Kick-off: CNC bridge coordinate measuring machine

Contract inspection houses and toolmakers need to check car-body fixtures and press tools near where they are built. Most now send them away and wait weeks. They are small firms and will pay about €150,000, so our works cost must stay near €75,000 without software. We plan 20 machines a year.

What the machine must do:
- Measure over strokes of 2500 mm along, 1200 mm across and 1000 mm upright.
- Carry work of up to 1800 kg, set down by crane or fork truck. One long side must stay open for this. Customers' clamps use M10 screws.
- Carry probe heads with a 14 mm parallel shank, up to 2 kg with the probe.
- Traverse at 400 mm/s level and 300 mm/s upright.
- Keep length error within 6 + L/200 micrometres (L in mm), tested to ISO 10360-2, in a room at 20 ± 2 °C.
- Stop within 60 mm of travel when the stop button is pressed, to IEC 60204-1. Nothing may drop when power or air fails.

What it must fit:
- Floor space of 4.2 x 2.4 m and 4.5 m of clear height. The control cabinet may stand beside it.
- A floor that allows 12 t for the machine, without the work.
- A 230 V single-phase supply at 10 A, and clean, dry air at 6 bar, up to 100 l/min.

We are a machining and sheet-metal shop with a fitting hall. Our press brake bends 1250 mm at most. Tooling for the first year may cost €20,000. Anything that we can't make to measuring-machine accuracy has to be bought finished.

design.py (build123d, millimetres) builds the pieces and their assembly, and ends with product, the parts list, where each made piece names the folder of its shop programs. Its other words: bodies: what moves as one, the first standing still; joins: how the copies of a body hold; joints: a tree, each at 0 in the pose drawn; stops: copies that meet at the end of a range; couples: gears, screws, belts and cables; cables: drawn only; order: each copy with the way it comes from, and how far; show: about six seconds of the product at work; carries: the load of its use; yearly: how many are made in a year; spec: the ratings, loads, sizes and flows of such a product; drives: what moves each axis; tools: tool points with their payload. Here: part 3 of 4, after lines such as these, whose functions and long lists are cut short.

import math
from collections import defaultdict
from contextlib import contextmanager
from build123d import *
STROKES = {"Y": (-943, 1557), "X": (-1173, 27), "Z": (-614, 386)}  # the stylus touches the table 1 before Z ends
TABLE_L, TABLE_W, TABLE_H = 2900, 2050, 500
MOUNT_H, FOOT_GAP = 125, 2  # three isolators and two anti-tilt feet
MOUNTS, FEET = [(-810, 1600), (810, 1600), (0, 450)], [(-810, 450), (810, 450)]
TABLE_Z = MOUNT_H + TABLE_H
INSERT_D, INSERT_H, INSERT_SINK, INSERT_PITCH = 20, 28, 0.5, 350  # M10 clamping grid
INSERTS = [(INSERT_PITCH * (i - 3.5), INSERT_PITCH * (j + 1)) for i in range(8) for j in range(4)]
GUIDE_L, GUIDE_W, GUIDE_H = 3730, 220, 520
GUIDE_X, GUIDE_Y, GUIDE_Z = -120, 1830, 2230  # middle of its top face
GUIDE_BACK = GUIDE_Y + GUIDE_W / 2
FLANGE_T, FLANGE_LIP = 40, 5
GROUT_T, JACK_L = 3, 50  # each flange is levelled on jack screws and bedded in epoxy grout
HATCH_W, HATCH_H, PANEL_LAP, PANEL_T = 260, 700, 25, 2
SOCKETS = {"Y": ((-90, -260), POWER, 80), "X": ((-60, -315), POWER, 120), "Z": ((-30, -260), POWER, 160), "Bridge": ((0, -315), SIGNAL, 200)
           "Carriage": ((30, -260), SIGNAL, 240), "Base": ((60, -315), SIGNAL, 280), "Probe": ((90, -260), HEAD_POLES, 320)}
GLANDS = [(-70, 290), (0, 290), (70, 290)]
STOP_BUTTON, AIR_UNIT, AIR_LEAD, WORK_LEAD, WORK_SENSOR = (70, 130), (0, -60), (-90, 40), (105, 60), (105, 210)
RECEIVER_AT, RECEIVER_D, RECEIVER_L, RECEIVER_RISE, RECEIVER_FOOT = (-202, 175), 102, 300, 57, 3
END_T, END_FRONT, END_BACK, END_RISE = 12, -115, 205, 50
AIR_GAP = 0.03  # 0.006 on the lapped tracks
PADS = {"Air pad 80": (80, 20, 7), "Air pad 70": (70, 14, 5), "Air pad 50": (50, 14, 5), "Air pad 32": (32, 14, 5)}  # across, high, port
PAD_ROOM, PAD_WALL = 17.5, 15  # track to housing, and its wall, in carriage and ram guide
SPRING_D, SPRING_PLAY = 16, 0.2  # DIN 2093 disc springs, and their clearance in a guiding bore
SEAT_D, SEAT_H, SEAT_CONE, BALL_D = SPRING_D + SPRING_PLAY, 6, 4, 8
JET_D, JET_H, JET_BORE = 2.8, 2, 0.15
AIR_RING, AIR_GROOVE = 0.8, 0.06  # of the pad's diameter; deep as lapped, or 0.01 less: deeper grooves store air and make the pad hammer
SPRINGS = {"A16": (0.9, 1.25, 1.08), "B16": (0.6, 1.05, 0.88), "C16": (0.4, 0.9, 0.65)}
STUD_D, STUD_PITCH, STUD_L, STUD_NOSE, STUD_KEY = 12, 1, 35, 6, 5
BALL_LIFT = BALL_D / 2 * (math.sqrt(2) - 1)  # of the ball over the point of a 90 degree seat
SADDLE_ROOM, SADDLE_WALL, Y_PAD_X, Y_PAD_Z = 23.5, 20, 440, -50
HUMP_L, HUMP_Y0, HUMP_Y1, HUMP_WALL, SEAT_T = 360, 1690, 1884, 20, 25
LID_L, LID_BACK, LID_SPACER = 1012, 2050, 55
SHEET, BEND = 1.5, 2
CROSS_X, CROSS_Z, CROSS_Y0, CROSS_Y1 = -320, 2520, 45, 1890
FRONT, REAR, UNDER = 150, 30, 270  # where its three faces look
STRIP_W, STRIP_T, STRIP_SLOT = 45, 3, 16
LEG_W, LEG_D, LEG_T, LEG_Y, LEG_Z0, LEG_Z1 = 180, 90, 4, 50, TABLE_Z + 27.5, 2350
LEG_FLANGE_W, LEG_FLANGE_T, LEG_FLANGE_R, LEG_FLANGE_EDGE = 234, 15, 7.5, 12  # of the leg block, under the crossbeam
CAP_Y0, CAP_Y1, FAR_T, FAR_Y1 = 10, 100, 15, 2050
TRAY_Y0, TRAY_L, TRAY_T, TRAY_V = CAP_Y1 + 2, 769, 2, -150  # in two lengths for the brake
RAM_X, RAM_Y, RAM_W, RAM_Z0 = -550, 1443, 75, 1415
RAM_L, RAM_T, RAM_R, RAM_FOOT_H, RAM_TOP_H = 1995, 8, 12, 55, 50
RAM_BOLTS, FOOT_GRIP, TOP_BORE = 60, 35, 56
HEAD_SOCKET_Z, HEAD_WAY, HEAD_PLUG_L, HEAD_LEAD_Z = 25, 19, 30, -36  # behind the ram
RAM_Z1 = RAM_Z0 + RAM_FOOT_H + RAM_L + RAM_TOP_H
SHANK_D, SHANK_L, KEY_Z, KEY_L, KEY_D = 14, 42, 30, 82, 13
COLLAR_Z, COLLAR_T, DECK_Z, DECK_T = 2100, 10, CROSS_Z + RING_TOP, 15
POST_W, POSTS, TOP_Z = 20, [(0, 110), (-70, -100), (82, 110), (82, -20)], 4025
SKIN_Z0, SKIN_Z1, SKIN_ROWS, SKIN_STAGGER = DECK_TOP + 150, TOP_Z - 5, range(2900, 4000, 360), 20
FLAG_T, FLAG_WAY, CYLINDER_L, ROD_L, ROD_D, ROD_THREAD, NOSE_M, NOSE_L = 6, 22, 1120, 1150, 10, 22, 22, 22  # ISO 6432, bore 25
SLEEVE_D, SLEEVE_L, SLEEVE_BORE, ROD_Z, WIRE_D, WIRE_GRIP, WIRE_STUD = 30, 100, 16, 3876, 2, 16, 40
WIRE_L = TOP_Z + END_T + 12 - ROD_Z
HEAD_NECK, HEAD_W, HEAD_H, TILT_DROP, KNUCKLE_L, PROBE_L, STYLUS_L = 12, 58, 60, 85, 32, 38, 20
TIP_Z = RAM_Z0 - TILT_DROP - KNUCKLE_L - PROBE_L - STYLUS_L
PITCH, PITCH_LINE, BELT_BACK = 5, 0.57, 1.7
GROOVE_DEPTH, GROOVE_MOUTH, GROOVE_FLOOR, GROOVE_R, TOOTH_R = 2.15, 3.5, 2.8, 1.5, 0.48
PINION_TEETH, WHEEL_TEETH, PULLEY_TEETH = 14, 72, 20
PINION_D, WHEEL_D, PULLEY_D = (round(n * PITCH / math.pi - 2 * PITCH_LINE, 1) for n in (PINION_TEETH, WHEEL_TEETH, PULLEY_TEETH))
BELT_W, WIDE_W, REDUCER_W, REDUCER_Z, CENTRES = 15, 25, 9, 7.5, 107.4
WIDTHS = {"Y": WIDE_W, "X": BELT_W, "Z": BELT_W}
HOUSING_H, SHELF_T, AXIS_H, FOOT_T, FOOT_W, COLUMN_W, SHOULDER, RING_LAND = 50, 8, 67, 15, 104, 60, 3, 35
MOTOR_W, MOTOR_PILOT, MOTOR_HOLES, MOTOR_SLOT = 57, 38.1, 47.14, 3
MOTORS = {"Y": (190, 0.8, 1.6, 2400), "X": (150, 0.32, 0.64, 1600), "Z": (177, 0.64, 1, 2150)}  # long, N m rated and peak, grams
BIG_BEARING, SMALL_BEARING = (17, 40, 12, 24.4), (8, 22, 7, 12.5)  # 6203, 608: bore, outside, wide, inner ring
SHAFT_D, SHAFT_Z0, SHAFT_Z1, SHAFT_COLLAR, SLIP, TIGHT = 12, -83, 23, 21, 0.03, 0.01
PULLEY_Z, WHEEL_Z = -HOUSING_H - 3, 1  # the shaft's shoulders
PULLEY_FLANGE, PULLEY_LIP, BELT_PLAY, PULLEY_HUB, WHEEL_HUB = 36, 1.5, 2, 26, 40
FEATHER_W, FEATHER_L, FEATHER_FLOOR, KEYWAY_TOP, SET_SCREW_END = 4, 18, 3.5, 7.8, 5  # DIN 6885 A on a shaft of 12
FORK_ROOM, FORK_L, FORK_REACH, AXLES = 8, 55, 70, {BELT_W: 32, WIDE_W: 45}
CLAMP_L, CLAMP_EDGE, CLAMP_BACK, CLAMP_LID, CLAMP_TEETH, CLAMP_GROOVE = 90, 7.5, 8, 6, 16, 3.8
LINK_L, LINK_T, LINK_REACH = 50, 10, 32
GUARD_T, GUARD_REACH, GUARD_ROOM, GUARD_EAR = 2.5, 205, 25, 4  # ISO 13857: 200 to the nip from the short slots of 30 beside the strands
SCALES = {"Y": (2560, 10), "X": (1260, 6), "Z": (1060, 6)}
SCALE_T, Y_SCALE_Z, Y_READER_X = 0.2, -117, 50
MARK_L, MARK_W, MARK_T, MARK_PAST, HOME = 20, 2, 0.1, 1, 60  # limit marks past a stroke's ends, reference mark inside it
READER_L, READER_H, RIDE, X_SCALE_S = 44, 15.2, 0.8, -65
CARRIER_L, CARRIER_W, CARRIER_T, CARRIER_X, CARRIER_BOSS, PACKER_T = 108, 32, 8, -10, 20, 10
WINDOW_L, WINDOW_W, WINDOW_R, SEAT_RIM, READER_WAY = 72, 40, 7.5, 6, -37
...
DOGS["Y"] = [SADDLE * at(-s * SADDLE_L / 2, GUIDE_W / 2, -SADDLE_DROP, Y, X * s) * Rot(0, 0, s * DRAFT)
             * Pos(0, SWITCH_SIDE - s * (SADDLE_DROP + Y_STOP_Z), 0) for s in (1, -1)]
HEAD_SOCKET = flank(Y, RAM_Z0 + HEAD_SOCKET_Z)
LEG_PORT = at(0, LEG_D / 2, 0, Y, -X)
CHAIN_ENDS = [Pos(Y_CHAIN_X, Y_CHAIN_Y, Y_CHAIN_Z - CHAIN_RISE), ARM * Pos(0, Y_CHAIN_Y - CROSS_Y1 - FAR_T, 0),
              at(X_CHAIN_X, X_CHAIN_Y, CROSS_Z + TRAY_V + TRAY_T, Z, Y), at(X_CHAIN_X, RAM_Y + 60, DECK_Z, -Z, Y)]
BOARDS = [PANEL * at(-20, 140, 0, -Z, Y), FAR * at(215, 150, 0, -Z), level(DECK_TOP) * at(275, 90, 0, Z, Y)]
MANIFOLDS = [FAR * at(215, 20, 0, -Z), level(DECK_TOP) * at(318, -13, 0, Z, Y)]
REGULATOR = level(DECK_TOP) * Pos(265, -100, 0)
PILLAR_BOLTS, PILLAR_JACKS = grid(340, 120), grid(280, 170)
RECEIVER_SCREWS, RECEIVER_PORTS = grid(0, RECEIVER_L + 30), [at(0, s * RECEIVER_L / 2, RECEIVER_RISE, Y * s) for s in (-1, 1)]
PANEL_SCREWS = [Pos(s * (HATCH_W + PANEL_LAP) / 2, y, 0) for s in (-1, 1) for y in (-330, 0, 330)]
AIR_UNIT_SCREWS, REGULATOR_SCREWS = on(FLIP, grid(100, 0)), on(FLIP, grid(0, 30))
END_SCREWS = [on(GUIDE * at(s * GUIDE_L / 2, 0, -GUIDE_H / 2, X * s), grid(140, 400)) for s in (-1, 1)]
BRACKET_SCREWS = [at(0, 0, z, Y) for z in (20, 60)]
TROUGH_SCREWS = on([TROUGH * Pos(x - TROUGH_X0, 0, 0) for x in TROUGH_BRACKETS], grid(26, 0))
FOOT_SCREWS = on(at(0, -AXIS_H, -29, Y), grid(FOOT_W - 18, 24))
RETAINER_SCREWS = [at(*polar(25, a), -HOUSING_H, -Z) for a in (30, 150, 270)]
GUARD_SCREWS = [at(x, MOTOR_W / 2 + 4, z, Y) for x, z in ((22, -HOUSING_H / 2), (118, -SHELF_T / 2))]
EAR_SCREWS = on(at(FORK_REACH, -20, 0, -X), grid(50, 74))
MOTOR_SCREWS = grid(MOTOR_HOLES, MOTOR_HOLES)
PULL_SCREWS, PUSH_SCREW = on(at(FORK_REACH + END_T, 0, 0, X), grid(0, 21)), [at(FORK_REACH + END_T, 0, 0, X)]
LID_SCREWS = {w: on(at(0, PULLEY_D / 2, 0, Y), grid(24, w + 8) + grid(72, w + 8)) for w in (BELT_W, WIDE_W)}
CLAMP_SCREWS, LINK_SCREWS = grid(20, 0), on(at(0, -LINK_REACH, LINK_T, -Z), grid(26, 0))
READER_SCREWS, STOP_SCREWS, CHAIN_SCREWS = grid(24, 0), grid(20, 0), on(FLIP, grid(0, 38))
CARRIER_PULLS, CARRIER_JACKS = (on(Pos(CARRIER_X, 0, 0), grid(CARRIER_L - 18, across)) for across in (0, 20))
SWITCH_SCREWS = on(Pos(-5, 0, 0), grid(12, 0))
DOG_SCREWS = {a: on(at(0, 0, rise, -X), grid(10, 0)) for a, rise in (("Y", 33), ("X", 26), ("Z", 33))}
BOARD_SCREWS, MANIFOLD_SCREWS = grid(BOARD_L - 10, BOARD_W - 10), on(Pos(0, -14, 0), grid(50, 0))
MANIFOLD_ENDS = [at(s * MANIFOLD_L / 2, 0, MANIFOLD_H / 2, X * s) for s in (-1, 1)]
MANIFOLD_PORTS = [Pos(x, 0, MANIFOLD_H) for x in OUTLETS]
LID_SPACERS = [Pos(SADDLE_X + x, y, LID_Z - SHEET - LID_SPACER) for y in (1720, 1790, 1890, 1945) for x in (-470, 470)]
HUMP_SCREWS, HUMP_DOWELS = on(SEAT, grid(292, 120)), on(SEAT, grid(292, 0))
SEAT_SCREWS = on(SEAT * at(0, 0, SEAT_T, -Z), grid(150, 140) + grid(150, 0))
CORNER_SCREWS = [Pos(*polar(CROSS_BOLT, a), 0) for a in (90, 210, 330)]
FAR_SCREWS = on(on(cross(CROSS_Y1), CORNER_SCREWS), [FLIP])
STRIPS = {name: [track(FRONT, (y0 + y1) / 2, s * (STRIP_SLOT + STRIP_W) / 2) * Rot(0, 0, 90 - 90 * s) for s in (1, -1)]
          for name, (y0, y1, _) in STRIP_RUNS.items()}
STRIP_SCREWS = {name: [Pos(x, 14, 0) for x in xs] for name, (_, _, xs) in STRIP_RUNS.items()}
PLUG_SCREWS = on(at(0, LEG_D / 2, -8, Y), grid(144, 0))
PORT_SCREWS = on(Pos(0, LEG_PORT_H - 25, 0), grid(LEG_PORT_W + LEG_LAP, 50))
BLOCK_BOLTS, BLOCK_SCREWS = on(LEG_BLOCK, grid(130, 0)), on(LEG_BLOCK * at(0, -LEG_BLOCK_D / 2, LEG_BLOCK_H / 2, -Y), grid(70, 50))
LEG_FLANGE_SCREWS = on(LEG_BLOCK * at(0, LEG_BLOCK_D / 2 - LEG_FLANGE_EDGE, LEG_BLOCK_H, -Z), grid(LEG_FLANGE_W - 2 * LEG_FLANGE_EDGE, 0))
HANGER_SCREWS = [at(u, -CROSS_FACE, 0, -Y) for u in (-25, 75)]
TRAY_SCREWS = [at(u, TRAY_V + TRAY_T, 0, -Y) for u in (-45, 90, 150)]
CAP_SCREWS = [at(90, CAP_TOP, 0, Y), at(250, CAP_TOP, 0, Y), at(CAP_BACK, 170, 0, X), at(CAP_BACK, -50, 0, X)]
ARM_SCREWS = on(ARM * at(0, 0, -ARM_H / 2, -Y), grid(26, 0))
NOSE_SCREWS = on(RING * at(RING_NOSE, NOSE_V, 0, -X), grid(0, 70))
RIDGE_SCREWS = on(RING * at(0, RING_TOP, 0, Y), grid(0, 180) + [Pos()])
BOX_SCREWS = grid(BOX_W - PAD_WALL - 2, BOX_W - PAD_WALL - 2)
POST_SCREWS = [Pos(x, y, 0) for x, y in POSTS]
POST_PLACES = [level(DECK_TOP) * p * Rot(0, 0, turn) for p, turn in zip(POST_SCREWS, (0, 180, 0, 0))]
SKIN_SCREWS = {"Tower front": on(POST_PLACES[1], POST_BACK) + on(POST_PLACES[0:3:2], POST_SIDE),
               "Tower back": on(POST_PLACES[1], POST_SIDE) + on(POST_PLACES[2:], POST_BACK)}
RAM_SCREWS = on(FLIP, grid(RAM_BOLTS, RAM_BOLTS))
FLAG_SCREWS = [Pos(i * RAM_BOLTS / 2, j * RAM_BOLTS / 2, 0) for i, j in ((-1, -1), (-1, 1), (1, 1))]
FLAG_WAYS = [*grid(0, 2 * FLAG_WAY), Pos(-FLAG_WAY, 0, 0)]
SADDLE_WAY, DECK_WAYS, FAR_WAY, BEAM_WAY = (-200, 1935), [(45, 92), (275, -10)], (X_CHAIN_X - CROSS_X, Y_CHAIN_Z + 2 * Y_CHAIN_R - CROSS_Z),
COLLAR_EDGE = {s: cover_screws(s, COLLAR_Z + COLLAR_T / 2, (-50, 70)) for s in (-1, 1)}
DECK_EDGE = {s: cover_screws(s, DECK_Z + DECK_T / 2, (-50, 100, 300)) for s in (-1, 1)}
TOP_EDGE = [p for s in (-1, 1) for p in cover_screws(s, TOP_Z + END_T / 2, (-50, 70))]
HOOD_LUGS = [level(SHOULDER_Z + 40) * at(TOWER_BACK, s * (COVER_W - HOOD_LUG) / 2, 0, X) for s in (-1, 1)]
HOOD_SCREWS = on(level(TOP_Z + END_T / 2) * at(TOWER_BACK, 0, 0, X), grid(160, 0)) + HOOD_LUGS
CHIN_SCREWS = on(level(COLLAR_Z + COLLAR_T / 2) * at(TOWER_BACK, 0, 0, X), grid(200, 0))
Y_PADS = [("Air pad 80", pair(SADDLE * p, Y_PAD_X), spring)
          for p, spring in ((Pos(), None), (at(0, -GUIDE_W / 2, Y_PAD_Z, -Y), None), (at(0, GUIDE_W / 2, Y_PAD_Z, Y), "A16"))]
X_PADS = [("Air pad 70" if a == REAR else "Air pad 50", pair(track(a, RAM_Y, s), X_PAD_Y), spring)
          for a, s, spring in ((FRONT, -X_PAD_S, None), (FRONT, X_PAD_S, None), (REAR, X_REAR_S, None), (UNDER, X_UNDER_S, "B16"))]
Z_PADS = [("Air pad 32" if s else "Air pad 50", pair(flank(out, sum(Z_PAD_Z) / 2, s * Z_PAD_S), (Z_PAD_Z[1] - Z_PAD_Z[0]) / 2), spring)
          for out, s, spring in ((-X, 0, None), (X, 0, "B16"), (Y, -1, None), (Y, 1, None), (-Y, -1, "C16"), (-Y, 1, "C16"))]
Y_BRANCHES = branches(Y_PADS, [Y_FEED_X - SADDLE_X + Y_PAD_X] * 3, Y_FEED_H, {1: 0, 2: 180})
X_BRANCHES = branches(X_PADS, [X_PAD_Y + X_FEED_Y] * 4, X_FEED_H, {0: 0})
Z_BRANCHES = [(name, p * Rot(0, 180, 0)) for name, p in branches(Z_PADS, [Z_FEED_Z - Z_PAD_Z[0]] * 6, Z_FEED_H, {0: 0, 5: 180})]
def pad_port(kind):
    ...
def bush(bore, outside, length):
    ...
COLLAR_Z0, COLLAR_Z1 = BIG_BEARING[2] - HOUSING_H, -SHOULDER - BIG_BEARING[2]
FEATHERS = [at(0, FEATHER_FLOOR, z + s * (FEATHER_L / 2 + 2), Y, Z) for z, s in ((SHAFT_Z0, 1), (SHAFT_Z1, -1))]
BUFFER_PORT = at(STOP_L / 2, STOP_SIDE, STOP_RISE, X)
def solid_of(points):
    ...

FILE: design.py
def make_gland():
    return solid_of([(17, -10), (25, -10), (25, 0), (33, 0), (33, 20), (26, 26), (17, 26)])


def make_small_gland():
    return solid_of([(LEAD_D, -8), (12, -8), (12, 0), (16, 0), (16, 15), (11, 19), (LEAD_D, 19)])


def cable_bush(d, t):
    """Snaps into a hole of d in a plate of t."""
    return solid_of([(d - 3, -3), (d - 0.6, -3), (d + 0.8, -0.1), (d - 0.1, -0.1), (d - 0.1, t), (d + 3, t), (d + 3, t + 1.5), (d - 3, t + 1.5)])


def make_stop_button():
    return solid_of([(0, -40), (20, -40), (20, -14), (22, -14), (22, 0), (30, 0), (30, 8), (20, 8), (20, 20), (40, 20), (40, 28), (28, 33), (0, 33)])


def make_air_unit():
    with BuildPart() as p:
        block(130, 55, 0, 60, 5)
        rod(42, 0, 130, [at(x, 0, 32, -Y) for x in (-40, 10)])  # filter bowls
        rod(34, 0, 75, [at(-40, 0, 32, Y)])  # regulator's knob
        slab(30, 60, 0, 70, 10, 50, 3)  # valve coil and pressure switch
        rod(40, 60, 78, [Pos(-40, 0, 0)])  # gauge
        rod(16, -85, 85, [at(0, 0, 30, X)])  # G1/4 push-in inlet and outlet
        drilled(AIR_UNIT_SCREWS, 5, 10)
    return p.part


def make_regulator():
    with BuildPart() as p:
        block(42, 42, 0, 55, 4)
        rod(28, 55, 90)
        slab(-15, 15, -41, -21, 15, 45, 2)  # pressure switch
        drilled(REGULATOR_SCREWS, 4, 12)
    return p.part


def make_jet():
    return bush(JET_BORE, JET_D - 0.05, JET_H)


def make_small_fitting():
    return solid_of([(2, -4), (5, -4), (5, 0), (8, 0), (8, 14), (4.1, 14), (4.1, 3), (2, 3)])


def make_large_fitting():
    return solid_of([(6, -7), (G18, -7), (G18, 0), (14, 0), (14, 20), (8.1, 20), (8.1, 4), (6, 4)])


def disc_spring(kind):
    t, _, fitted = SPRINGS[kind]
    return solid_of([(8.2, fitted - t), (SPRING_D, 0), (SPRING_D, t), (8.2, fitted)])


def tube_branch(ways):
    arms = [at(0, 0, 0, way) for way in ways]
    with BuildPart() as p:
        block(8.4, 8.4, -4.2, TEE_FOOT)
        block(16, 16, TEE_FOOT - 1.5, TEE_FOOT, 2)
        rod(8, 0, 12, arms)
        Box(5, 5, 5, mode=CUT)
        rod(TUBE_D + 0.1, 0, 12, arms, CUT)
    return p.part


def cable_clip(bore, outside, rise):
    with BuildPart() as p:
        block(30, outside - 2, 0, 6, 3)
        rod(outside, -6, 6, [at(0, 0, rise, X)])
        rod(bore, -6, 6, [at(0, 0, rise, X)], CUT)
    return p.part


def make_buffer():
    """Is met at creep speed at most, but bears the bridge's 18 J."""
    button = BUFFER_NOSE + BUFFER_STROKE
    return solid_of([(0, BUFFER_TAIL), (BUFFER_M, BUFFER_TAIL), (BUFFER_M, BUFFER_NOSE), (4, BUFFER_NOSE), (4, button), (12, button), (12, BUFFER_L), (0, BUFFER_L)])


def make_limit_switch():
    """It senses upward, near its front end."""
    with BuildPart() as p:
        block(SWITCH_L, SWITCH_W, 0, SWITCH_H, 1)
        drilled(lift(SWITCH_SCREWS, SWITCH_H), CLEAR[3], SWITCH_H)
        drilled(lift(SWITCH_SCREWS, SWITCH_H), 6.5, SWITCH_H - SWITCH_GRIP)
    return p.part


def tape_scale(axis):
    with BuildPart() as p:
        block(*SCALES[axis], 0, SCALE_T)
    return p.part


def scale_mark(length):
    with BuildPart() as p:
        block(length, MARK_W, 0, MARK_T)
    return p.part


def make_reader():
    with BuildPart() as p:
        block(READER_L, 27, -READER_H, 0, 2)
        drilled(READER_SCREWS, 3, 10)
    return p.part


def make_chain_end():
    with BuildPart() as p:
        block(24, 48, 0, 2 * CHAIN_RISE)
        block(24, 28, 2, 2 * CHAIN_RISE - 2, mode=CUT)
        drilled(CHAIN_SCREWS, 4, 12)
    return p.part


def motor_stator(axis):
    length = MOTORS[axis][0]
    with BuildPart() as p:
        block(MOTOR_W, MOTOR_W, -12, 0, 4)
        turned([(0, -length), (46, -length), (46, 22 - length), (MOTOR_W - 1, 22 - length), (MOTOR_W - 1, 0), (MOTOR_PILOT, 0), (MOTOR_PILOT, 1.6), (0, 1.6)])
        rod(8.06, -72, 2, mode=CUT)
        rod(31, -62.1, -13.9, mode=CUT)
        drilled(MOTOR_SCREWS, 4, 10)
    return p.part


def make_rotor():
    with BuildPart() as p:
        turned([(0, -70), (8, -70), (8, -62), (30, -62), (30, -14), (8, -14), (8, 30), (0, 30)])
        slab(-4, 4, 3.5, 4, 12, 30, mode=CUT)
        slab(3.5, 4, -4, 4, 12, 30, mode=CUT)
    return p.part


PINION_SCREWS = [at(0, 9, 18, Y), at(9, 0, 18, X)]
PULLEY_SCREW, WHEEL_SCREW = (at(0, FEATHER_FLOOR + FEATHER_W, z, Y) for z in (SHAFT_Z0 + SET_SCREW_END, SHAFT_Z1 - SET_SCREW_END))


def toothed(d, teeth):
    """Section of an HTD 5M pulley: round grooves, whose flanks flare into the tip radius."""
    rim, root = math.sqrt(d ** 2 - GROOVE_MOUTH ** 2) / 2, d / 2 - GROOVE_DEPTH
    groove = [(rim, -GROOVE_MOUTH, TOOTH_R), (root, -GROOVE_FLOOR, GROOVE_R), (root, GROOVE_FLOOR, GROOVE_R), (rim, GROOVE_MOUTH, TOOTH_R)]
    return outline([(*polar(h, 360 * k / teeth, across / 2), r) for k in range(teeth) for h, across, r in groove])


def flanged_rim(w, middle):
    half = (w + BELT_PLAY) / 2
    prism(toothed(PULLEY_D, PULLEY_TEETH), middle - half, middle + half)
    rod(PULLEY_FLANGE, half, half + PULLEY_LIP, on(Pos(0, 0, middle), [Pos(), FLIP]))


def keyed_bore(set_screw, m):
    """DIN 6885 keyway; the set screw bears on the key and takes up its play."""
    rod(SHAFT_D, SHAFT_Z0, SHAFT_Z1, mode=CUT)
    slab(-FEATHER_W / 2, FEATHER_W / 2, 0, KEYWAY_TOP, SHAFT_Z0, SHAFT_Z1, mode=CUT)
    rod(m, 0, WHEEL_HUB / 2, [set_screw], CUT)


def make_pinion():
    with BuildPart() as p:
        turned([(0, 1), (26, 1), (26, 2), (12, 2), (12, 13), (26, 13), (26, 14), (18, 14), (18, 22), (0, 22)])
        prism(toothed(PINION_D, PINION_TEETH), 2, 13)
        rod(8, 1, 22, mode=CUT)
        drilled(PINION_SCREWS, 4, 6)
    return p.part


def drive_pulley(w):
    with BuildPart() as p:
        flanged_rim(w, PULLEY_Z - PULLEY_LIP - (w + BELT_PLAY) / 2)
        rod(PULLEY_HUB, SHAFT_Z0, PULLEY_Z)
        keyed_bore(PULLEY_SCREW, 5)
    return p.part


def make_reducer_wheel():
    with BuildPart() as p:
        prism(toothed(WHEEL_D, WHEEL_TEETH), WHEEL_Z, 2 * REDUCER_Z - WHEEL_Z)
        rod(WHEEL_HUB, WHEEL_Z, SHAFT_Z1)
        keyed_bore(WHEEL_SCREW, 5)
    return p.part


def idler(w):
    _, seat, deep, _ = SMALL_BEARING
    with BuildPart() as p:
        flanged_rim(w, 0)
        rod(19, -w, w, mode=CUT)
        rod(seat - TIGHT, -deep, w, mode=CUT)
        sunk([Pos(0, 0, (w + BELT_PLAY) / 2 + PULLEY_LIP)], seat + 1)
    return p.part


def make_key():
    with BuildPart() as p:
        with BuildSketch():
            SlotOverall(FEATHER_L - 0.2, FEATHER_W)
        extrude(amount=FEATHER_W)
    return p.part


def belt(first, second, span, width):
    """The belt's back, round two pulleys."""
    def loop(r1, r2):
        a = math.degrees(math.acos((r1 - r2) / span))
        p1, p2, p3, p4 = Vector(polar(r1, a)), Vector(polar(r1, -a)), X * span + Vector(polar(r2, -a)), X * span + Vector(polar(r2, a))
        return Wire([Edge.make_three_point_arc(p1, (-r1, 0), p2), Edge.make_line(p2, p3), Edge.make_three_point_arc(p3, (span + r2, 0), p4), Edge.make_line(p4, p1)])

    with BuildPart() as p:
        prism(Face(loop(first / 2 + BELT_BACK, second / 2 + BELT_BACK), [loop(first / 2, second / 2)]), -width / 2, width / 2)
    return p.part


def inner_ring(bearing):
    return bush(bearing[0], bearing[3], bearing[2])


def outer_ring(bearing):
    """With the balls and seals"""
    return bush(bearing[3] + 0.06, bearing[1], bearing[2])


def make_cylinder_barrel():
    with BuildPart() as p:
        turned([(0, -CYLINDER_L), (30, -CYLINDER_L), (30, 25 - CYLINDER_L), (26.5, 25 - CYLINDER_L), (26.5, -25), (30, -25), (30, 0), (NOSE_M, 0),
                (NOSE_M, NOSE_L), (ROD_D + 0.06, NOSE_L), (ROD_D + 0.06, -25), (25, -25), (25, 20 - CYLINDER_L), (0, 20 - CYLINDER_L)])
        slab(-4, 4, -24.5, -14, -22, -8, 2)  # elbow on the rod side's port
    return p.part


def make_cylinder_rod():
    return solid_of([(0, -ROD_L), (24.94, -ROD_L), (24.94, 25 - ROD_L), (ROD_D, 25 - ROD_L), (ROD_D, 0), (0, 0)])


def make_balance_wire():
    """The rod hangs on 100 of free rope, so that only the pads guide the ram: 0.5 out of line pushes it aside with under 1 N."""
    stud = WIRE_L - WIRE_STUD
    return solid_of([(0, 0), (ROD_D, 0), (ROD_D, -WIRE_GRIP), (14, -WIRE_GRIP), (14, 4), (5, 6), (5, 18), (WIRE_D, 18),
                     (WIRE_D, stud - 15), (5, stud - 15), (5, stud), (8, stud), (8, WIRE_L), (0, WIRE_L)])


def make_head_body():
    with BuildPart() as p:
        block(HEAD_W, HEAD_W, -HEAD_H, -HEAD_NECK, 16)
        chamfer(p.edges().group_by(Axis.Z)[0] + p.edges().group_by(Axis.Z)[-1], 4)
        rod(36, -HEAD_NECK, 0)
        rod(SHANK_D - 0.03, 0, SHANK_L)
        rod(9, 0, HEAD_W / 2 + 8, [at(0, 0, HEAD_LEAD_Z, Y)])  # its lead's sleeve
        rod(30.06, -HEAD_H, 25 - HEAD_H, mode=CUT)
    return p.part


def make_head_swivel():
    """About the tilt axis."""
    rise = TILT_DROP - HEAD_H
    with BuildPart() as p:
        Sphere(24.5)
        rod(49, 0, rise - 0.1)
        rod(30, 0, rise + 24)
        extrude(Plane.XZ * outline([(-30, -30), (30, -30), (30, 20), (-30, 20)]), 10.05, both=True, mode=CUT)
        rod(10.06, -17, 17, [at(0, 0, 0, Y)], CUT)
    return p.part


def make_head_knuckle():
    with BuildPart() as p:
        rod(39, -10, 10, [at(0, 0, 0, Y)])
        rod(10, -16.5, 16.5, [at(0, 0, 0, Y)])
        rod(19, -KNUCKLE_L, 0)
        drilled([at(0, 0, -KNUCKLE_L, -Z)], 8, 8)
    return p.part


def make_probe():
    return solid_of([(0, 5 - PROBE_L), (2, 5 - PROBE_L), (2, -PROBE_L), (6, -PROBE_L), (13.2, 4 - PROBE_L), (13.2, 0), (8, 0), (8, 6), (0, 6)])


def make_stylus():
    with BuildPart() as p:
        turned([(0, -STYLUS_L), (1.5, -STYLUS_L), (1.5, -6), (3, -4), (3, 0), (2, 0), (2, 3), (0, 3)])
        with Locations((0, 0, -STYLUS_L)):
            Sphere(2)
    return p.part


# ================================================================ assembly: every copy's place, body and step
PLACES, BODIES, JOINS, STEPS = defaultdict(list), defaultdict(list), [], [[]]
ON_BELT = defaultdict(dict)


def put(name, places, body, way=None, travel=60, **how):
    """Adds copies, in one step for each direction. They come from way, or else along their own z."""
    single = not isinstance(places, list)
    names, ways = [], defaultdict(list)
    for place in [places] if single else places:
        PLACES[name].append(place)
        names.append(f"{name}-{len(PLACES[name])}")
        ways[tuple(round(c, 6) for c in way or toward(place, Z))].append(names[-1])
    BODIES[body] += names
    for direction, copies in ways.items():
        STEPS[-1].append({"put": copies, **(how or ({"from": direction, "travel": travel} if STEPS[-1] else {}))})
    return names[0] if single else names


def put_with(name, place, body):
    """The other part of a bought unit, in the same step."""
    copy = put(name, place, body)
    STEPS[-1].pop()
    STEPS[-1][-1]["put"].append(copy)
    return copy


@contextmanager
def group(name, way=Z, travel=200, **how):
    """Built aside, then put on."""
    STEPS.append([])
    yield
    steps = STEPS.pop()
    STEPS[-1] += [{"group": name, "steps": steps}, {"put": ["@" + name], **(how or {"from": way, "travel": travel})}]


def toward(frame, direction):
    return (frame * Pos(direction)).position - frame.position


def join(copies, other, how):
    JOINS.extend([copy, other, how] for copy in (copies if isinstance(copies, list) else [copies]))


def screw(name, places, grip, body):
    return put(name, lift(places, grip), body, travel=int(name.rpartition("x")[2]) + 2)


def sprung(spring):
    return SPRINGS[spring][2] if spring else 0


def fit_pad(kind, place, spring, body, way):
    _, h, _ = PADS[kind]
    face = place * Pos(0, 0, AIR_GAP)
    floor = face * Pos(0, 0, h - SEAT_H)
    with group(f"pad {len(PLACES['Jet']) + 1}", way, 160):
        pad = put(kind, face, body)
        join(put("Jet", face * Pos(0, 0, AIR_GROOVE), body, toward(place, -Z), 10), pad, "glue")
        put("Small fitting", face * pad_port(kind), body, travel=10)
        if spring:
            put(f"Disc spring {spring}", floor, body, travel=10)
        seat = put("Ball seat", floor * Pos(0, 0, sprung(spring)), body, travel=10)
        if not spring:
            join(seat, pad, "glue")


def fit_studs(kind, places, spring, body):
    put("Ball stud", lift(places, AIR_GAP + PADS[kind][1] - SEAT_CONE + BALL_LIFT + sprung(spring)), body, travel=STUD_L)


def fit_tees(tees, housing, body):
    """On the bench, with their tubes."""
    for name, tee in tees:
        join(put(name, tee, body, toward(tee, X), 700), housing, "glue")


def fit_pads(pairs, body, reach):
    """Each pad slides in on its tube from its end of the housing; its stud is run down into the seat and locked."""
    for kind, places, spring in pairs:
        for place in places:
            fit_pad(kind, place, spring, body, toward(place, -X))
        fit_studs(kind, places, spring, body)
        put("Lock nut M12", lift(places, reach), body, travel=20)


def sized(name, axis):
    return f"Wide {name.lower()}" if WIDTHS[axis] == WIDE_W else name


def fit_bearing(number, place, way, inner_body, outer_body):
    return put(f"Bearing {number} outer", place, outer_body, way, 50), put_with(f"Bearing {number} inner", place, inner_body)


def fit_drive(axis, body, **how):
    """The outer rings slide in, and the retainer clamps them. All screws of drives and belts go in with medium thread locker."""
    f, shaft_body, rotor_body = DRIVES[axis], f"{axis} shaft", f"{axis} rotor"
    back, ahead = toward(f, -Z), toward(f, Z)
    with group(f"{axis} drive", toward(f, Y), 200, **how):
        put("Drive housing", f, body)
        with group(f"{axis} spindle", back, 100):
            shaft = put("Drive shaft", f, shaft_body)
            _, first = fit_bearing(6203, f * Pos(0, 0, COLLAR_Z1), ahead, shaft_body, body)
            put("Bearing spacer", f * Pos(0, 0, COLLAR_Z0), body, back, 80)
            _, second = fit_bearing(6203, f * Pos(0, 0, -HOUSING_H), back, shaft_body, body)
            join([first, second], shaft, "press")
            put("Key", on(f, FEATHERS), shaft_body, travel=20)
        put("Bearing retainer", f * Pos(0, 0, -HOUSING_H - 2), body, back)
        screw("Button screw M3x8", on(f, RETAINER_SCREWS), 2, body)
        ON_BELT[axis]["pulley"] = put(sized("Drive pulley", axis), f, shaft_body, back)
        put("Reducer wheel", f, shaft_body)
        put("Set screw M5x5", f * PULLEY_SCREW * Pos(0, 0, 5), shaft_body, travel=15)
        put("Set screw M5x8", f * WHEEL_SCREW * Pos(0, 0, 8), shaft_body, travel=15)
        motor = f * Pos(CENTRES, 0, 0)
        put(f"{axis} motor", motor * Pos(0, 0, -SHELF_T), body, back)
        put_with(f"{axis} rotor", motor * Pos(0, 0, -SHELF_T), rotor_body)
        screw("Button screw M4x16", on(motor, MOTOR_SCREWS), 0, body)
        put("Pinion", motor, rotor_body)
        screw("Set screw M4x5", on(motor, PINION_SCREWS), -0.5, rotor_body)
        put("Reducer belt", f * Pos(0, 0, REDUCER_Z), body, in_place="wound")  # endless, slipped on before the motor is drawn out in its slots
    put("Cap screw M6x25", lift(on(f, FOOT_SCREWS), FOOT_T), body, travel=200)

def fit_belt(axis, body, slide, way):
    """Idler, clamp, and the belt threaded round both pulleys into the clamp."""
    f, c, w, idler_body = IDLERS[axis], CLAMPS[axis], WIDTHS[axis], f"{axis} idler"
    with group(f"{axis} tensioner", way):
        fork = put(sized("Tensioner fork", axis), f, body)
        with group(f"{axis} idler", toward(f, -X), 60):
            ON_BELT[axis]["idler"] = put(sized("Idler", axis), f, idler_body)
            rings = [fit_bearing(608, f * Pos(0, 0, z), toward(f, Z), body, idler_body) for z in (-SMALL_BEARING[2], 0)]
            put(sized("Idler spacer", axis), [f * turn * Pos(0, 0, SMALL_BEARING[2]) for turn in (Pos(), FLIP)], body, travel=10)
        join([outer for outer, _ in rings], ON_BELT[axis]["idler"], "press")
        join([fork] + [inner for _, inner in rings], put("Long dowel" if w == WIDE_W else "Dowel", f * Pos(0, 0, -AXLES[w] / 2), body), "press")
    with group(f"{axis} clamp", way):
        ON_BELT[axis]["clamp"] = put(sized("Belt clamp", axis), c, slide)
        put(sized("Clamp lid", axis), c * at(0, PULLEY_D / 2, 0, Y), slide)
        screw("Cap screw M3x12", on(c, LID_SCREWS[w]), CLAMP_LID, slide)
        put("Belt blade" if axis == "X" else "Belt link", LINKS[axis], slide)
        if axis != "X":
            screw("Cap screw M5x20", on(LINKS[axis], CLAMP_SCREWS), LINK_T, slide)
    if axis != "X":
        put("Cap screw M6x20", lift(on(LINKS[axis], LINK_SCREWS), LINK_T), slide, travel=450)
    put(f"{axis} belt", BELTS[axis], body, in_place="threaded")


def tension(axis, body):
    screw("Cap screw M5x45", on(IDLERS[axis], PULL_SCREWS), 0, body)
    screw("Set screw M6x30", [IDLERS[axis] * at(FORK_L, 0, 0, X)], 30, body)


def fit_scale(axis, track, body):
    """With a limit mark beyond each end of the stroke, and the reference mark near one."""
    tape, half, edge = put(f"{axis} scale", TAPES[axis], body), (STROKES[axis][1] - STROKES[axis][0]) / 2, (SCALES[axis][1] - MARK_W) / 2
    join(tape, track, "glue")
    join(put("Limit mark", on(TAPES[axis] * Pos(0, edge, SCALE_T), grid(2 * (half + MARK_PAST) + MARK_L, 0)), body), tape, "glue")
    join(put("Reference mark", TAPES[axis] * Pos(HOME - half, -edge, SCALE_T), body), tape, "glue")
    join(put("Scale sensor", SENSORS[axis], body, -Z if axis == "Z" else Y, 600), track, "glue")


def fit_reader(axis, body):
    """Once the axis is squared; it is set on a feeler strip, through the window, and by its signal."""
    wall, packing = READER_SEATS[axis], PACKER_T * (axis == "Y")
    f, top = READERS[axis] * Pos(0, 0, RIDE + READER_H), packing + CARRIER_BOSS + CARRIER_T
    with group(f"{axis} reader", toward(f, Z), 60):
        put("Reader", f, body)
        if packing:
            put("Reader packer", f, body)
        put("Reader carrier", f * Pos(0, 0, packing), body)
        screw("Cap screw M3x45" if packing else "Cap screw M3x35", on(f, READER_SCREWS), top, body)
        screw("Set screw M4x12", on(READERS[axis], CARRIER_JACKS), wall + 12, body)
    screw("Button screw M4x20", on(f, CARRIER_PULLS), top, body)


def fit_dogs(axis, body):
    for dog in DOGS[axis]:
        put("Switch dog", dog, body, toward(dog, -X), 20)
    screw("Button screw M3x6" if axis == "Z" else "Button screw M3x8", on(DOGS[axis], DOG_SCREWS[axis]), SHEET, body)


def fit_stops(axis, body, ends=(0, 1)):
    for k in ends:
        f = STOP_BLOCKS[axis][k]
        with group(f"{axis} stop {k + 1}", {"Y": Y, "X": toward(f, Y), "Z": -X}[axis]):
            put("Stop block", f, body)
            put("Buffer", f * BUFFER_PORT, body)
            put("Lock nut M14", f * BUFFER_PORT, body)
            put("Limit switch", f * SWITCH, body)
            screw("Button screw M3x8", on(f * SWITCH, SWITCH_SCREWS), SWITCH_GRIP, body)
        # On Z the balance wire stands in line with the screws, so they come in from the front
        how = {"path": [-Y * 55, -X * 200]} if axis == "Z" else {"travel": 32}
        put("Cap screw M6x30", lift(on(f, STOP_SCREWS), 20), body, **how)


def fit_board(f, body):
    put("Spacer M3x8", on(f, BOARD_SCREWS), body, travel=10)
    put("Junction board", f * Pos(0, 0, BOARD_RISE), body)
    screw("Button screw M3x6", on(f, BOARD_SCREWS), BOARD_RISE + BOARD_T, body)


def fit_manifold(k, body):
    f = MANIFOLDS[k]
    with group(f"manifold {k + 1}", toward(f, Z)):
        put("Manifold", f, body)
        put("Large fitting", on(f, MANIFOLD_ENDS), body)
        put("Small fitting", on(f, MANIFOLD_PORTS), body)
    screw("Cap screw M5x30", on(f, MANIFOLD_SCREWS), MANIFOLD_H, body)


def bed_flanges(k, flanges, body):
    """The jack screws are set, the grout is injected, and when it is hard the bolts come in by the hatches."""
    for place, flange in zip(on(PILLARS, [FLANGES[k]]), flanges):
        join(put("Grout bed", place * Pos(0, 0, FLANGE_T), body, in_place="poured"), flange[k], "glue")
        for bolt in PILLAR_BOLTS:
            put("Cap screw M16x70", place * FLIP * bolt, body, path=[toward(place, -Z) * 300, -X * bolt.position.X, Y * 400])


def build_base(b="frame"):
    with group("table"):
        table = put("Table", TABLE, b)
        put("Isolator", [Pos(x, y, MOUNT_H) for x, y in MOUNTS], b, -Z)
        put("Anti tilt foot", [Pos(x, y, MOUNT_H) for x, y in FEET], b, -Z)
    join(put("Table insert", [TABLE * Pos(x, y, -INSERT_SINK) for x, y in INSERTS], b), table, "glue")
    join(put("Rating plate", at(-TABLE_L / 2, 95, TABLE_Z - 75, -X), b), table, "glue")
    flanges = []
    for k, f in enumerate(PILLARS):
        with group(f"pillar {k + 1}"):  # MIG welded
            shell = put("Pillar shell", f * Pos(0, 0, FLANGE_T), b)
            back = put("Pillar back", f * PILLAR_BACK, b)
            flanges.append(put("Pillar flange", on(f, FLANGES), b))
            join(flanges[k] + [back], shell, "weld")
            join(flanges[k], back, "weld")
            screw("Set screw M10x50", on(on(on(f, FLANGES), [FLIP]), PILLAR_JACKS), JACK_L - FLANGE_T - GROUT_T, b)
    bed_flanges(0, flanges, b)
    beam = put("Guide beam", GUIDE, b)  # jacked parallel to the leg's track within 0.01
    bed_flanges(1, flanges, b)
    with group("service panel", Y):
        sheet = put("Service panel", PANEL, b)
        for name, spots, lock in (*((f"{name} socket", [spot], "Lock nut M25") for name, (spot, _, _) in SOCKETS.items()), ("Gland", GLANDS, "Lock nut M25"),
                                  ("Small gland", [AIR_LEAD, WORK_LEAD], "Gland nut M12"), ("Stop button", [STOP_BUTTON], "Lock nut M22")):
            put(name, [PANEL * Pos(x, y, PANEL_T) for x, y in spots], b)
            put(lock, [PANEL * Pos(x, y, 0) * FLIP for x, y in spots], b)
        put("Air unit", PANEL * Pos(*AIR_UNIT, PANEL_T), b)
        screw("Button screw M5x10", on(PANEL * Pos(*AIR_UNIT, 0), AIR_UNIT_SCREWS), 0, b)
        fit_board(BOARDS[0], b)
        put("Nut M3", on(BOARDS[0] * Pos(0, 0, -PANEL_T) * FLIP, BOARD_SCREWS), b)
    put("Hatch lid", PILLARS[1] * PILLAR_BACK, b)
    screw("Button screw M5x8", on(on(PILLARS, [PILLAR_BACK]), PANEL_SCREWS), PANEL_T, b)
    join(put("Work sensor", PANEL * Pos(*WORK_SENSOR, PANEL_T), b), sheet, "magnet")
    put("Receiver", RECEIVER, b)
    screw("Button screw M5x10", on(RECEIVER, RECEIVER_SCREWS), RECEIVER_FOOT, b)
    put("Check valve", RECEIVER * RECEIVER_PORTS[0], b)
    put("Large fitting", RECEIVER * RECEIVER_PORTS[1], b)
    put("Left end plate", GUIDE_ENDS[0], b, -X)
    put("Right end plate", GUIDE_ENDS[1], b, X)
    screw("Button screw M8x30", END_SCREWS[0] + END_SCREWS[1], END_T, b)
    fit_scale("Y", beam, b)
    join(put("Cable clip", [at(x, GUIDE_BACK, LOOM_Z, Y) for x in CLIP_X], b, travel=150), beam, "glue")
    fit_stops("Y", b)  # before the motor, whose brake stands in front of one
    fit_drive("Y", b)


def build_saddle(b="bridge"):
    with group("saddle", Z, 300):
        saddle = put("Saddle", SADDLE, b)
        fit_tees(Y_BRANCHES, saddle, b)
        put("Spacer M5x55", LID_SPACERS, b)
        join(put("Dowel", lift(HUMP_DOWELS, -16), b), saddle, "press")
    fit_pads(Y_PADS, b, SADDLE_ROOM + SADDLE_WALL)
    fit_dogs("Y", b)
    fit_reader("Y", b)
    fit_belt("Y", "frame", b, Y)
    tension("Y", "frame")
    put("Drive guard", BELTS["Y"], "frame", Y, 200)
    screw("Button screw M4x10", on(DRIVES["Y"], GUARD_SCREWS), GUARD_T, "frame")
    put("Idler guard", IDLERS["Y"], "frame", Y, 200)
    put("Button screw M4x10", lift(on(IDLERS["Y"], EAR_SCREWS), GUARD_EAR), "frame", path=[-X * 12, Y * 200])
    put("Saddle apron", LID, b, -Y, 400)
    put("Saddle rear cover", LID, b, Y, 400)
    screw("Button screw M5x10", LID_SPACERS, LID_SPACER + SHEET, b)
    put("Trough bracket", BRACKETS, "frame", Y, 200)
    screw("Cap screw M8x20", on(BRACKETS, BRACKET_SCREWS), BRACKET_T, "frame")
    put("Chain trough", TROUGH, "frame", Z, 200)
    screw("Button screw M5x8", TROUGH_SCREWS, TROUGH_T, "frame")
    put("Chain end", CHAIN_ENDS[0], "frame")
    screw("Button screw M4x12", on(CHAIN_ENDS[0], CHAIN_SCREWS), TROUGH_T, "frame")


def build_bridge(b="bridge", c="carriage"):
    under_leg = Pos(CROSS_X, LEG_Y, TABLE_Z)
    fit_pad("Air pad 80", under_leg, None, b, Z)
    with group("leg"):
        with group("leg weldment"):
            tube = put("Leg", LEG, b)
            join(put("Leg head", LEG_HEAD, b), tube, "weld")  # TIG, through the wall all round, dressed flush
        with group("leg foot", -Z):
            put("Leg foot", LEG_FOOT, b)
            fit_studs("Air pad 80", [under_leg], None, b)
        screw("Button screw M6x16", on(LEG_FOOT, PLUG_SCREWS), 0, b)
        put("Leg block", LEG_BLOCK, b)
        put("Cap screw M10x45", lift(BLOCK_BOLTS, SEAT_T), b, travel=130)
    with group("crossbeam", Z, 300):
        beam = put("Crossbeam", NEAR, b)
        fit_scale("X", beam, b)
        plate = put("Far end plate", FAR, b, Y, 200)
        join(put("Large bush", FAR * Pos(*FAR_WAY, FAR_T) * FLIP, b), plate, "snap")
        screw("Cap screw M8x30", FAR_SCREWS, FAR_T, b)
        fit_drive("X", b)
        fit_belt("X", b, c, toward(BELTS["X"], Z))
        for name, places in STRIPS.items():
            put(name, places, b)
            screw("Button screw M4x10", on(places, STRIP_SCREWS[name]), STRIP_T, b)
        with group("carriage", -Y, 1600):
            fit_tees(X_BRANCHES, put("Carriage", RING, c), c)
        fit_pads(X_PADS, c, PAD_ROOM + PAD_WALL)
        screw("Cap screw M5x50", on(track(FRONT, RAM_Y), CLAMP_SCREWS), PAD_ROOM + PAD_WALL, c)
        fit_dogs("X", c)
        fit_stops("X", b)
        put("Seat plate", SEAT, b, -Z)
        put("Cap screw M8x25", lift(SEAT_SCREWS, SEAT_T - 11), b)
        put("Near end plate", NEAR, b)
        screw("Cap screw M8x30", on(NEAR, CORNER_SCREWS), END_T, b)
        tension("X", b)
        build_ram()  # in our hall, where the ram can come from above
    screw("Cap screw M10x45", HUMP_SCREWS, SEAT_T, b)
    put("Cap screw M8x30", lift(LEG_FLANGE_SCREWS, LEG_FLANGE_T), b, path=[-Z * 130, -Y * 200])  # under the end plate and up beside the leg
    screw("Cap screw M8x30", BLOCK_SCREWS, END_T, b)
    put("Lock nut M12", LEG_FOOT, b, path=[Z * 20, Y * 100])  # by the port, once the crossbeam is level
    put("Leg lid", LEG * LEG_PORT, b)
    screw("Button screw M4x6", on(LEG * LEG_PORT, PORT_SCREWS), SHEET, b)
    put("Chain arm", ARM, b, Y)
    screw("Cap screw M6x30", ARM_SCREWS, FAR_T, b)
    put("Chain end", CHAIN_ENDS[1], b)
    screw("Cap screw M4x30", on(CHAIN_ENDS[1], CHAIN_SCREWS), ARM_H, b)
    fit_board(BOARDS[1], b)
    fit_manifold(0, b)


def build_ram(c="carriage", r="ram"):
    with group("ram guide", -X):
        fit_tees(Z_BRANCHES, put("Ram guide", BOX, c), c)
    put("Cap screw M8x30", lift(NOSE_SCREWS, PAD_WALL), c, travel=170)
    with group("tower"):
        deck = put("Deck", DECK, c)
        join(put("Large bush", [DECK * Pos(x, y, 0) for x, y in DECK_WAYS], c), deck, "snap")
        stop_post = put("Stop post", POST_PLACES[0], c)
        join(put("Small clip", [level(z) * POST_SCREWS[0] * at(-POST_W / 2, 0, 0, -X, Z) for z in CLIP_Z], c, travel=100), stop_post, "glue")
        put("Tower post", POST_PLACES[1:], c)
        screw("Cap screw M8x30", on(on(DECK, POST_SCREWS), [FLIP]), 0, c)
        fit_stops("Z", c, [0])
        put("Regulator", REGULATOR, c)
        put("Chain end", CHAIN_ENDS[3], c)
        screw("Cap screw M4x25", on(REGULATOR, REGULATOR_SCREWS) + on(CHAIN_ENDS[3], CHAIN_SCREWS), DECK_T, c)
    screw("Cap screw M6x30", on(DECK, BOX_SCREWS), DECK_T, c)
    screw("Cap screw M8x30", RIDGE_SCREWS, DECK_T, c)
    with group("ram", Z, 2700):
        fit_scale("Z", put("Ram", RAM, r), r)
        put("Ram top", RAM * Pos(0, 0, RAM_L), r)
        with group("balance cylinder", Z, 1300):  # nose and rod end go in with thread locker
            put("Cylinder barrel", level(RAM_Z1 - SLEEVE_L), r)
            put_with("Cylinder rod", level(ROD_Z), c)
            put("Cylinder sleeve", level(RAM_Z1), r, travel=800)
            flag = put("Ram flag", level(RAM_Z1), r, travel=800)
            put("Lock nut M22", level(RAM_Z1 + FLAG_T), r, travel=800)
            join(put("Cable bush", on(level(RAM_Z1), FLAG_WAYS), r), flag, "snap")
            fit_dogs("Z", r)
            put("Balance wire", level(ROD_Z), c)
            put("Nut M8", TOP * FLIP, c, Z)
        screw("Cap screw M5x70", on(level(RAM_Z1), FLAG_SCREWS), FLAG_T, r)
    fit_pads(Z_PADS, c, PAD_ROOM + PAD_WALL)
    fit_reader("X", c)
    fit_reader("Z", c)
    put("Ram collar", level(COLLAR_Z), c, -Z, 720)
    screw("Button screw M6x20", on(BOX * FLIP, BOX_SCREWS), COLLAR_T, c)
    with group("ram foot", -Z):
        put("Ram foot", RAM, r)
        put("Head socket", HEAD_SOCKET, r)  # its lead is drawn up the ram before the far end gets its contacts
    put("Cap screw M5x50", lift(on(RAM, RAM_SCREWS), FOOT_GRIP), r, travel=80)
    fit_stops("Z", c, [1])
    put("Tower top", TOP, c)
    screw("Cap screw M8x30", on(TOP, POST_SCREWS), END_T, c)
    put("Nut M8", TOP * Pos(0, 0, END_T), c)
    fit_drive("Z", c, path=[Z * 20, -Y * 300])
    fit_belt("Z", c, r, -Y)
    tension("Z", c)
    fit_board(BOARDS[2], c)
    fit_manifold(1, c)
    for name, way in (("Tower front", Y - X), ("Tower back", X - Y)):
        put(name, level(SKIN_Z0), c, way.normalized(), 300)
        screw("Button screw M4x10", SKIN_SCREWS[name], SHEET, c)


def build_head(r="ram"):
    put("Head body", level(RAM_Z0), r, -Z)
    put_with("Head swivel", level(RAM_Z0 - TILT_DROP), "swivel")
    put_with("Head knuckle", level(RAM_Z0 - TILT_DROP), "knuckle")
    put("Head clamp screw", level(RAM_Z0 + KEY_Z) * at(SHANK_D / 2, 0, 0, X), r)
    put("Head plug", HEAD_SOCKET, r)
    put("Probe", level(TIP_Z + STYLUS_L + PROBE_L), "knuckle", -Z)
    put("Stylus", level(TIP_Z + STYLUS_L), "knuckle", -Z)


def build_covers(b="bridge", c="carriage"):
    over_the_beam = [Z * 900]
    with group("carriage cover", path=[-Y * 400, *over_the_beam]):  # TIG welded and dressed
        cover = put("Carriage cover", level(COLLAR_Z), c)
        join([put("Carriage shoulder", DECK, c, Y, 400), put("Carriage chin", level(COLLAR_Z), c, Y, 400)], cover, "weld")
    put("Carriage side", level(COLLAR_Z), c, path=[Y * 6, *over_the_beam])
    screw("Button screw M4x10", COLLAR_EDGE[-1] + DECK_EDGE[-1] + COLLAR_EDGE[1] + DECK_EDGE[1] + CHIN_SCREWS, SHEET, c)
    with group("hood", -X, 400):
        hood = put("Hood", TOP, c)
        join(put("Hood lug", HOOD_LUGS, c), hood, "weld")
    put("Hood back", TOP, c, X, 400)
    screw("Button screw M4x10", TOP_EDGE + HOOD_SCREWS, SHEET, c)
    put("Tray hanger", HANGERS, b, -Z)
    put("Cap screw M6x30", lift(on(HANGERS, HANGER_SCREWS), 20), b, travel=90)
    with group("tray", -Z):
        near = put("Near tray", TRAYS[0], b)
        join(put("Far tray", TRAYS[1], b, Y), near, "weld")
        put("Chain end", CHAIN_ENDS[2], b)
        screw("Button screw M4x12", on(CHAIN_ENDS[2], CHAIN_SCREWS), TRAY_T, b)
    screw("Button screw M5x10", on(HANGERS, TRAY_SCREWS), TRAY_T, b)
    for name, plate, t, face, way in (("Near", NEAR, END_T, CAP_Y0 + SHEET, -Y), ("Far", FAR, FAR_T, FAR_Y1, Y)):
        with group(f"{name} cap", way, 300):
            rim = put(f"{name} cap rim", plate, b)
            join(put(f"{name} cap face", cross(face), b, way), rim, "weld")
        screw("Button screw M4x10", on(plate * Pos(0, 0, t / 2), CAP_SCREWS), 0, b)


def set_up_work(b="frame"):
    with group("fixture", path=[Z * 20, -X * 1400]):
        join(put("Fixture frame", FIXTURE, b), "Table-1", "rests")
        put_with("Fixture top", FIXTURE_TOP, b)


for stage in (build_base, build_saddle, build_bridge, build_head, build_covers, set_up_work):
    stage()


def copies(name, piece):
    return [place * piece for place in PLACES[name]]


# ================================================================ cables and air lines
CABLES, SHEATH, AIR = [], "grey rubber", "blue plastic"


def lay(d, finish, *route):
    """A route lists corners (x, y, z) or (x, y, z, radius). A body's name says what carries the corners after it; None: they hang free."""
    corners, through = [], []
    for item in route:
        if item is None or isinstance(item, str):
            body = item
        else:
            x, y, z, r = (*item, 3.3 * d)[:4]
            corners.append((body, Vector(x, y, z), r))
    ways = [(b[1] - a[1]).normalized() for a, b in zip(corners, corners[1:])]
    for (body, p, r), before, after in zip(corners, ways[:1] + ways, ways + ways[-1:]):
        reach = r * math.tan(math.radians(before.get_angle(after)) / 2)
        if body:
            through += [[body, p - before * reach, before], [body, p + after * reach, after]] if reach > 0.01 else [[body, p, after]]
    CABLES.append({"d": d, "finish": finish, "through": through})


def point(frame, x=0, y=0, z=0):
    return (frame * Pos(x, y, z)).position


def along(frame, start, end=0):
    """Two corners on a frame's z axis."""
    return [point(frame, z=start), point(frame, z=end)]


def plug(board, ref, rise):
    return along(BOARDS[board] * Pos(*BOARD_PLUGS[ref], BOARD_RISE + BOARD_T + PLUG_H), rise)


def motor_plug(axis, side=Y):
    """On the side of the encoder's cap."""
    return along(DRIVES[axis] * at(CENTRES, 0, 11 - SHELF_T - MOTORS[axis][0], side), 58, 23)


def lane(route, x, y, z):
    """The same route, beside the loom's middle."""
    shift = Vector(x, y, z) * LANE
    return [p if p is None or isinstance(p, str) else (*(Vector(tuple(p)[:3]) + shift), *tuple(p)[3:]) for p in route]


Y_IN, Y_OUT, X_IN, X_OUT = (point(end, z=CHAIN_RISE) for end in CHAIN_ENDS)
Y_LOOP = ["bridge", *((Y_LOOP_X + Y_CHAIN_R, Y_CHAIN_Y, p.Z, Y_CHAIN_R - 1) for p in (Y_IN, Y_OUT))]
X_LOOP = [(X_CHAIN_X, X_LOOP_Y, X_IN.Z), None, *((X_CHAIN_X, 0, p.Z) for p in (X_IN, X_OUT)), "carriage"]
Y_LOOM = [(RISER_X, LOOM_Y, LOOM_Z), (RISER_X, Y_CHAIN_Y, LOOM_Z), (RISER_X, Y_CHAIN_Y, Y_CHAIN_Z), Y_IN, *Y_LOOP, (X_CHAIN_X, Y_CHAIN_Y, Y_OUT.Z)]
X_LOOM = [(X_CHAIN_X, CROSS_Y1 - 60, Y_OUT.Z), X_IN + Y * 120, *X_LOOP, X_OUT - Y * 14, X_OUT + Y * 60, X_OUT + Vector(0, 60, 70)]
POST_RUN = (-POST_W / 2 - SMALL_CLIP_RISE, POSTS[0][1])
Z_LOOM = [point(DECK, POST_RUN[0], 141, 45), point(DECK, *POST_RUN, 110), point(level(Z_LOOP_TOP), *POST_RUN),
          point(level(Z_LOOP_TOP), Z_LOOP_X, POST_RUN[1]), (*point(level(Z_LOOP_LOW), Z_LOOP_X, POST_RUN[1]), Z_LOOP_R)]


def socket(name):
    return along(PANEL * Pos(*SOCKETS[name][0], 0), PANEL_T - 14, PILLAR_RUN - PANEL.position.Y)


def gland(k):
    """Out of the pillar and up to the guide beam's back."""
    x, y, z = point(PANEL, *GLANDS[k], 60)
    return [(x, PILLAR_RUN, z), (x, y, z), (x, LOOM_Y, GUIDE_Z - GUIDE_H - 40), (x, LOOM_Y, LOOM_Z)]


def from_panel(name, k, *side):
    return ["frame", *socket(name), *lane(gland(k)[:2], *(s / 2 for s in side)), *lane(gland(k)[2:] + Y_LOOM, *side)]


def over_the_flag(y, x=Z_LOOP_X, way=0):
    return [(*point(level(Z_LOOP_LOW), x, y), Z_LOOP_R), "ram", point(level(RAM_Z1 + 40), x, y), point(level(RAM_Z1 + 40), way, y)]


def switch(axis, k, aside, out=22):
    """Out of its tail, and aside under the dog."""
    tail = STOP_BLOCKS[axis][k] * SWITCH * Pos(-SWITCH_L / 2, 0, SWITCH_H / 2)
    return [point(tail), point(tail, -out), point(tail, -out) + aside]


def reader(axis):
    """Out of its end, and through the window and the carrier's notch."""
    f, rise = READERS[axis], RIDE + READER_H / 2
    return [point(f, -READER_L / 2, 0, rise), point(f, READER_WAY, 0, rise), point(f, READER_WAY, 0, READER_SEATS[axis] + 26)]


def lay_chains():
    """Their bends, and that of the Z loop, roll along at half their slide's speed"""
    lay(CHAIN_T, "black plastic", "frame", Y_IN + X * 14, *Y_LOOP, Y_OUT + X * 14)
    lay(CHAIN_T, "black plastic", "bridge", X_IN - Y * 14, *X_LOOP, X_OUT - Y * 14)


def lay_motor_and_probe_cables():
    """The cable to the Y motor lies still, and is thicker."""
    x, y, _ = motor_plug("Y")[0]
    lay(CABLE_D + 2, SHEATH, "frame", *socket("Y"), *lane(gland(0), 0, 0, 0.6), (x, LOOM_Y, LOOM_Z), (x, y, LOOM_Z + 100), *motor_plug("Y"))
    lay(CABLE_D, SHEATH, *from_panel("X", 0, -1, 1, 0), (X_CHAIN_X - LANE, FAR_Y1 - 20, Y_OUT.Z), *motor_plug("X"))
    lay(CABLE_D, SHEATH, *from_panel("Z", 0, 1, -1, 0), *lane(X_LOOM, 1, -1, 0), point(DECK, 280, 113, 54), *motor_plug("Z", X))
    lay(PROBE_LEAD_D, SHEATH, *from_panel("Probe", 2, 0, 1, -1), *lane(X_LOOM, 0, 1, -1), point(DECK, 100, 141, 45), *Z_LOOM, *over_the_flag(FLAG_WAY),
        point(RAM, 0, FLAG_WAY, 300), point(RAM, 0, HEAD_WAY - 4, 100), (*point(HEAD_SOCKET, z=HEAD_WAY - 4 - RAM_W / 2), 3 * PROBE_LEAD_D), point(HEAD_SOCKET, z=-7))
    start, end = point(HEAD_SOCKET, -HEAD_PLUG_L, 0, HEAD_PLUG_L), point(level(RAM_Z0 + HEAD_LEAD_Z), 0, HEAD_W / 2 + 8)
    lay(PROBE_LEAD_D, "black rubber", "ram", start, (start.X, start.Y, end.Z), end)
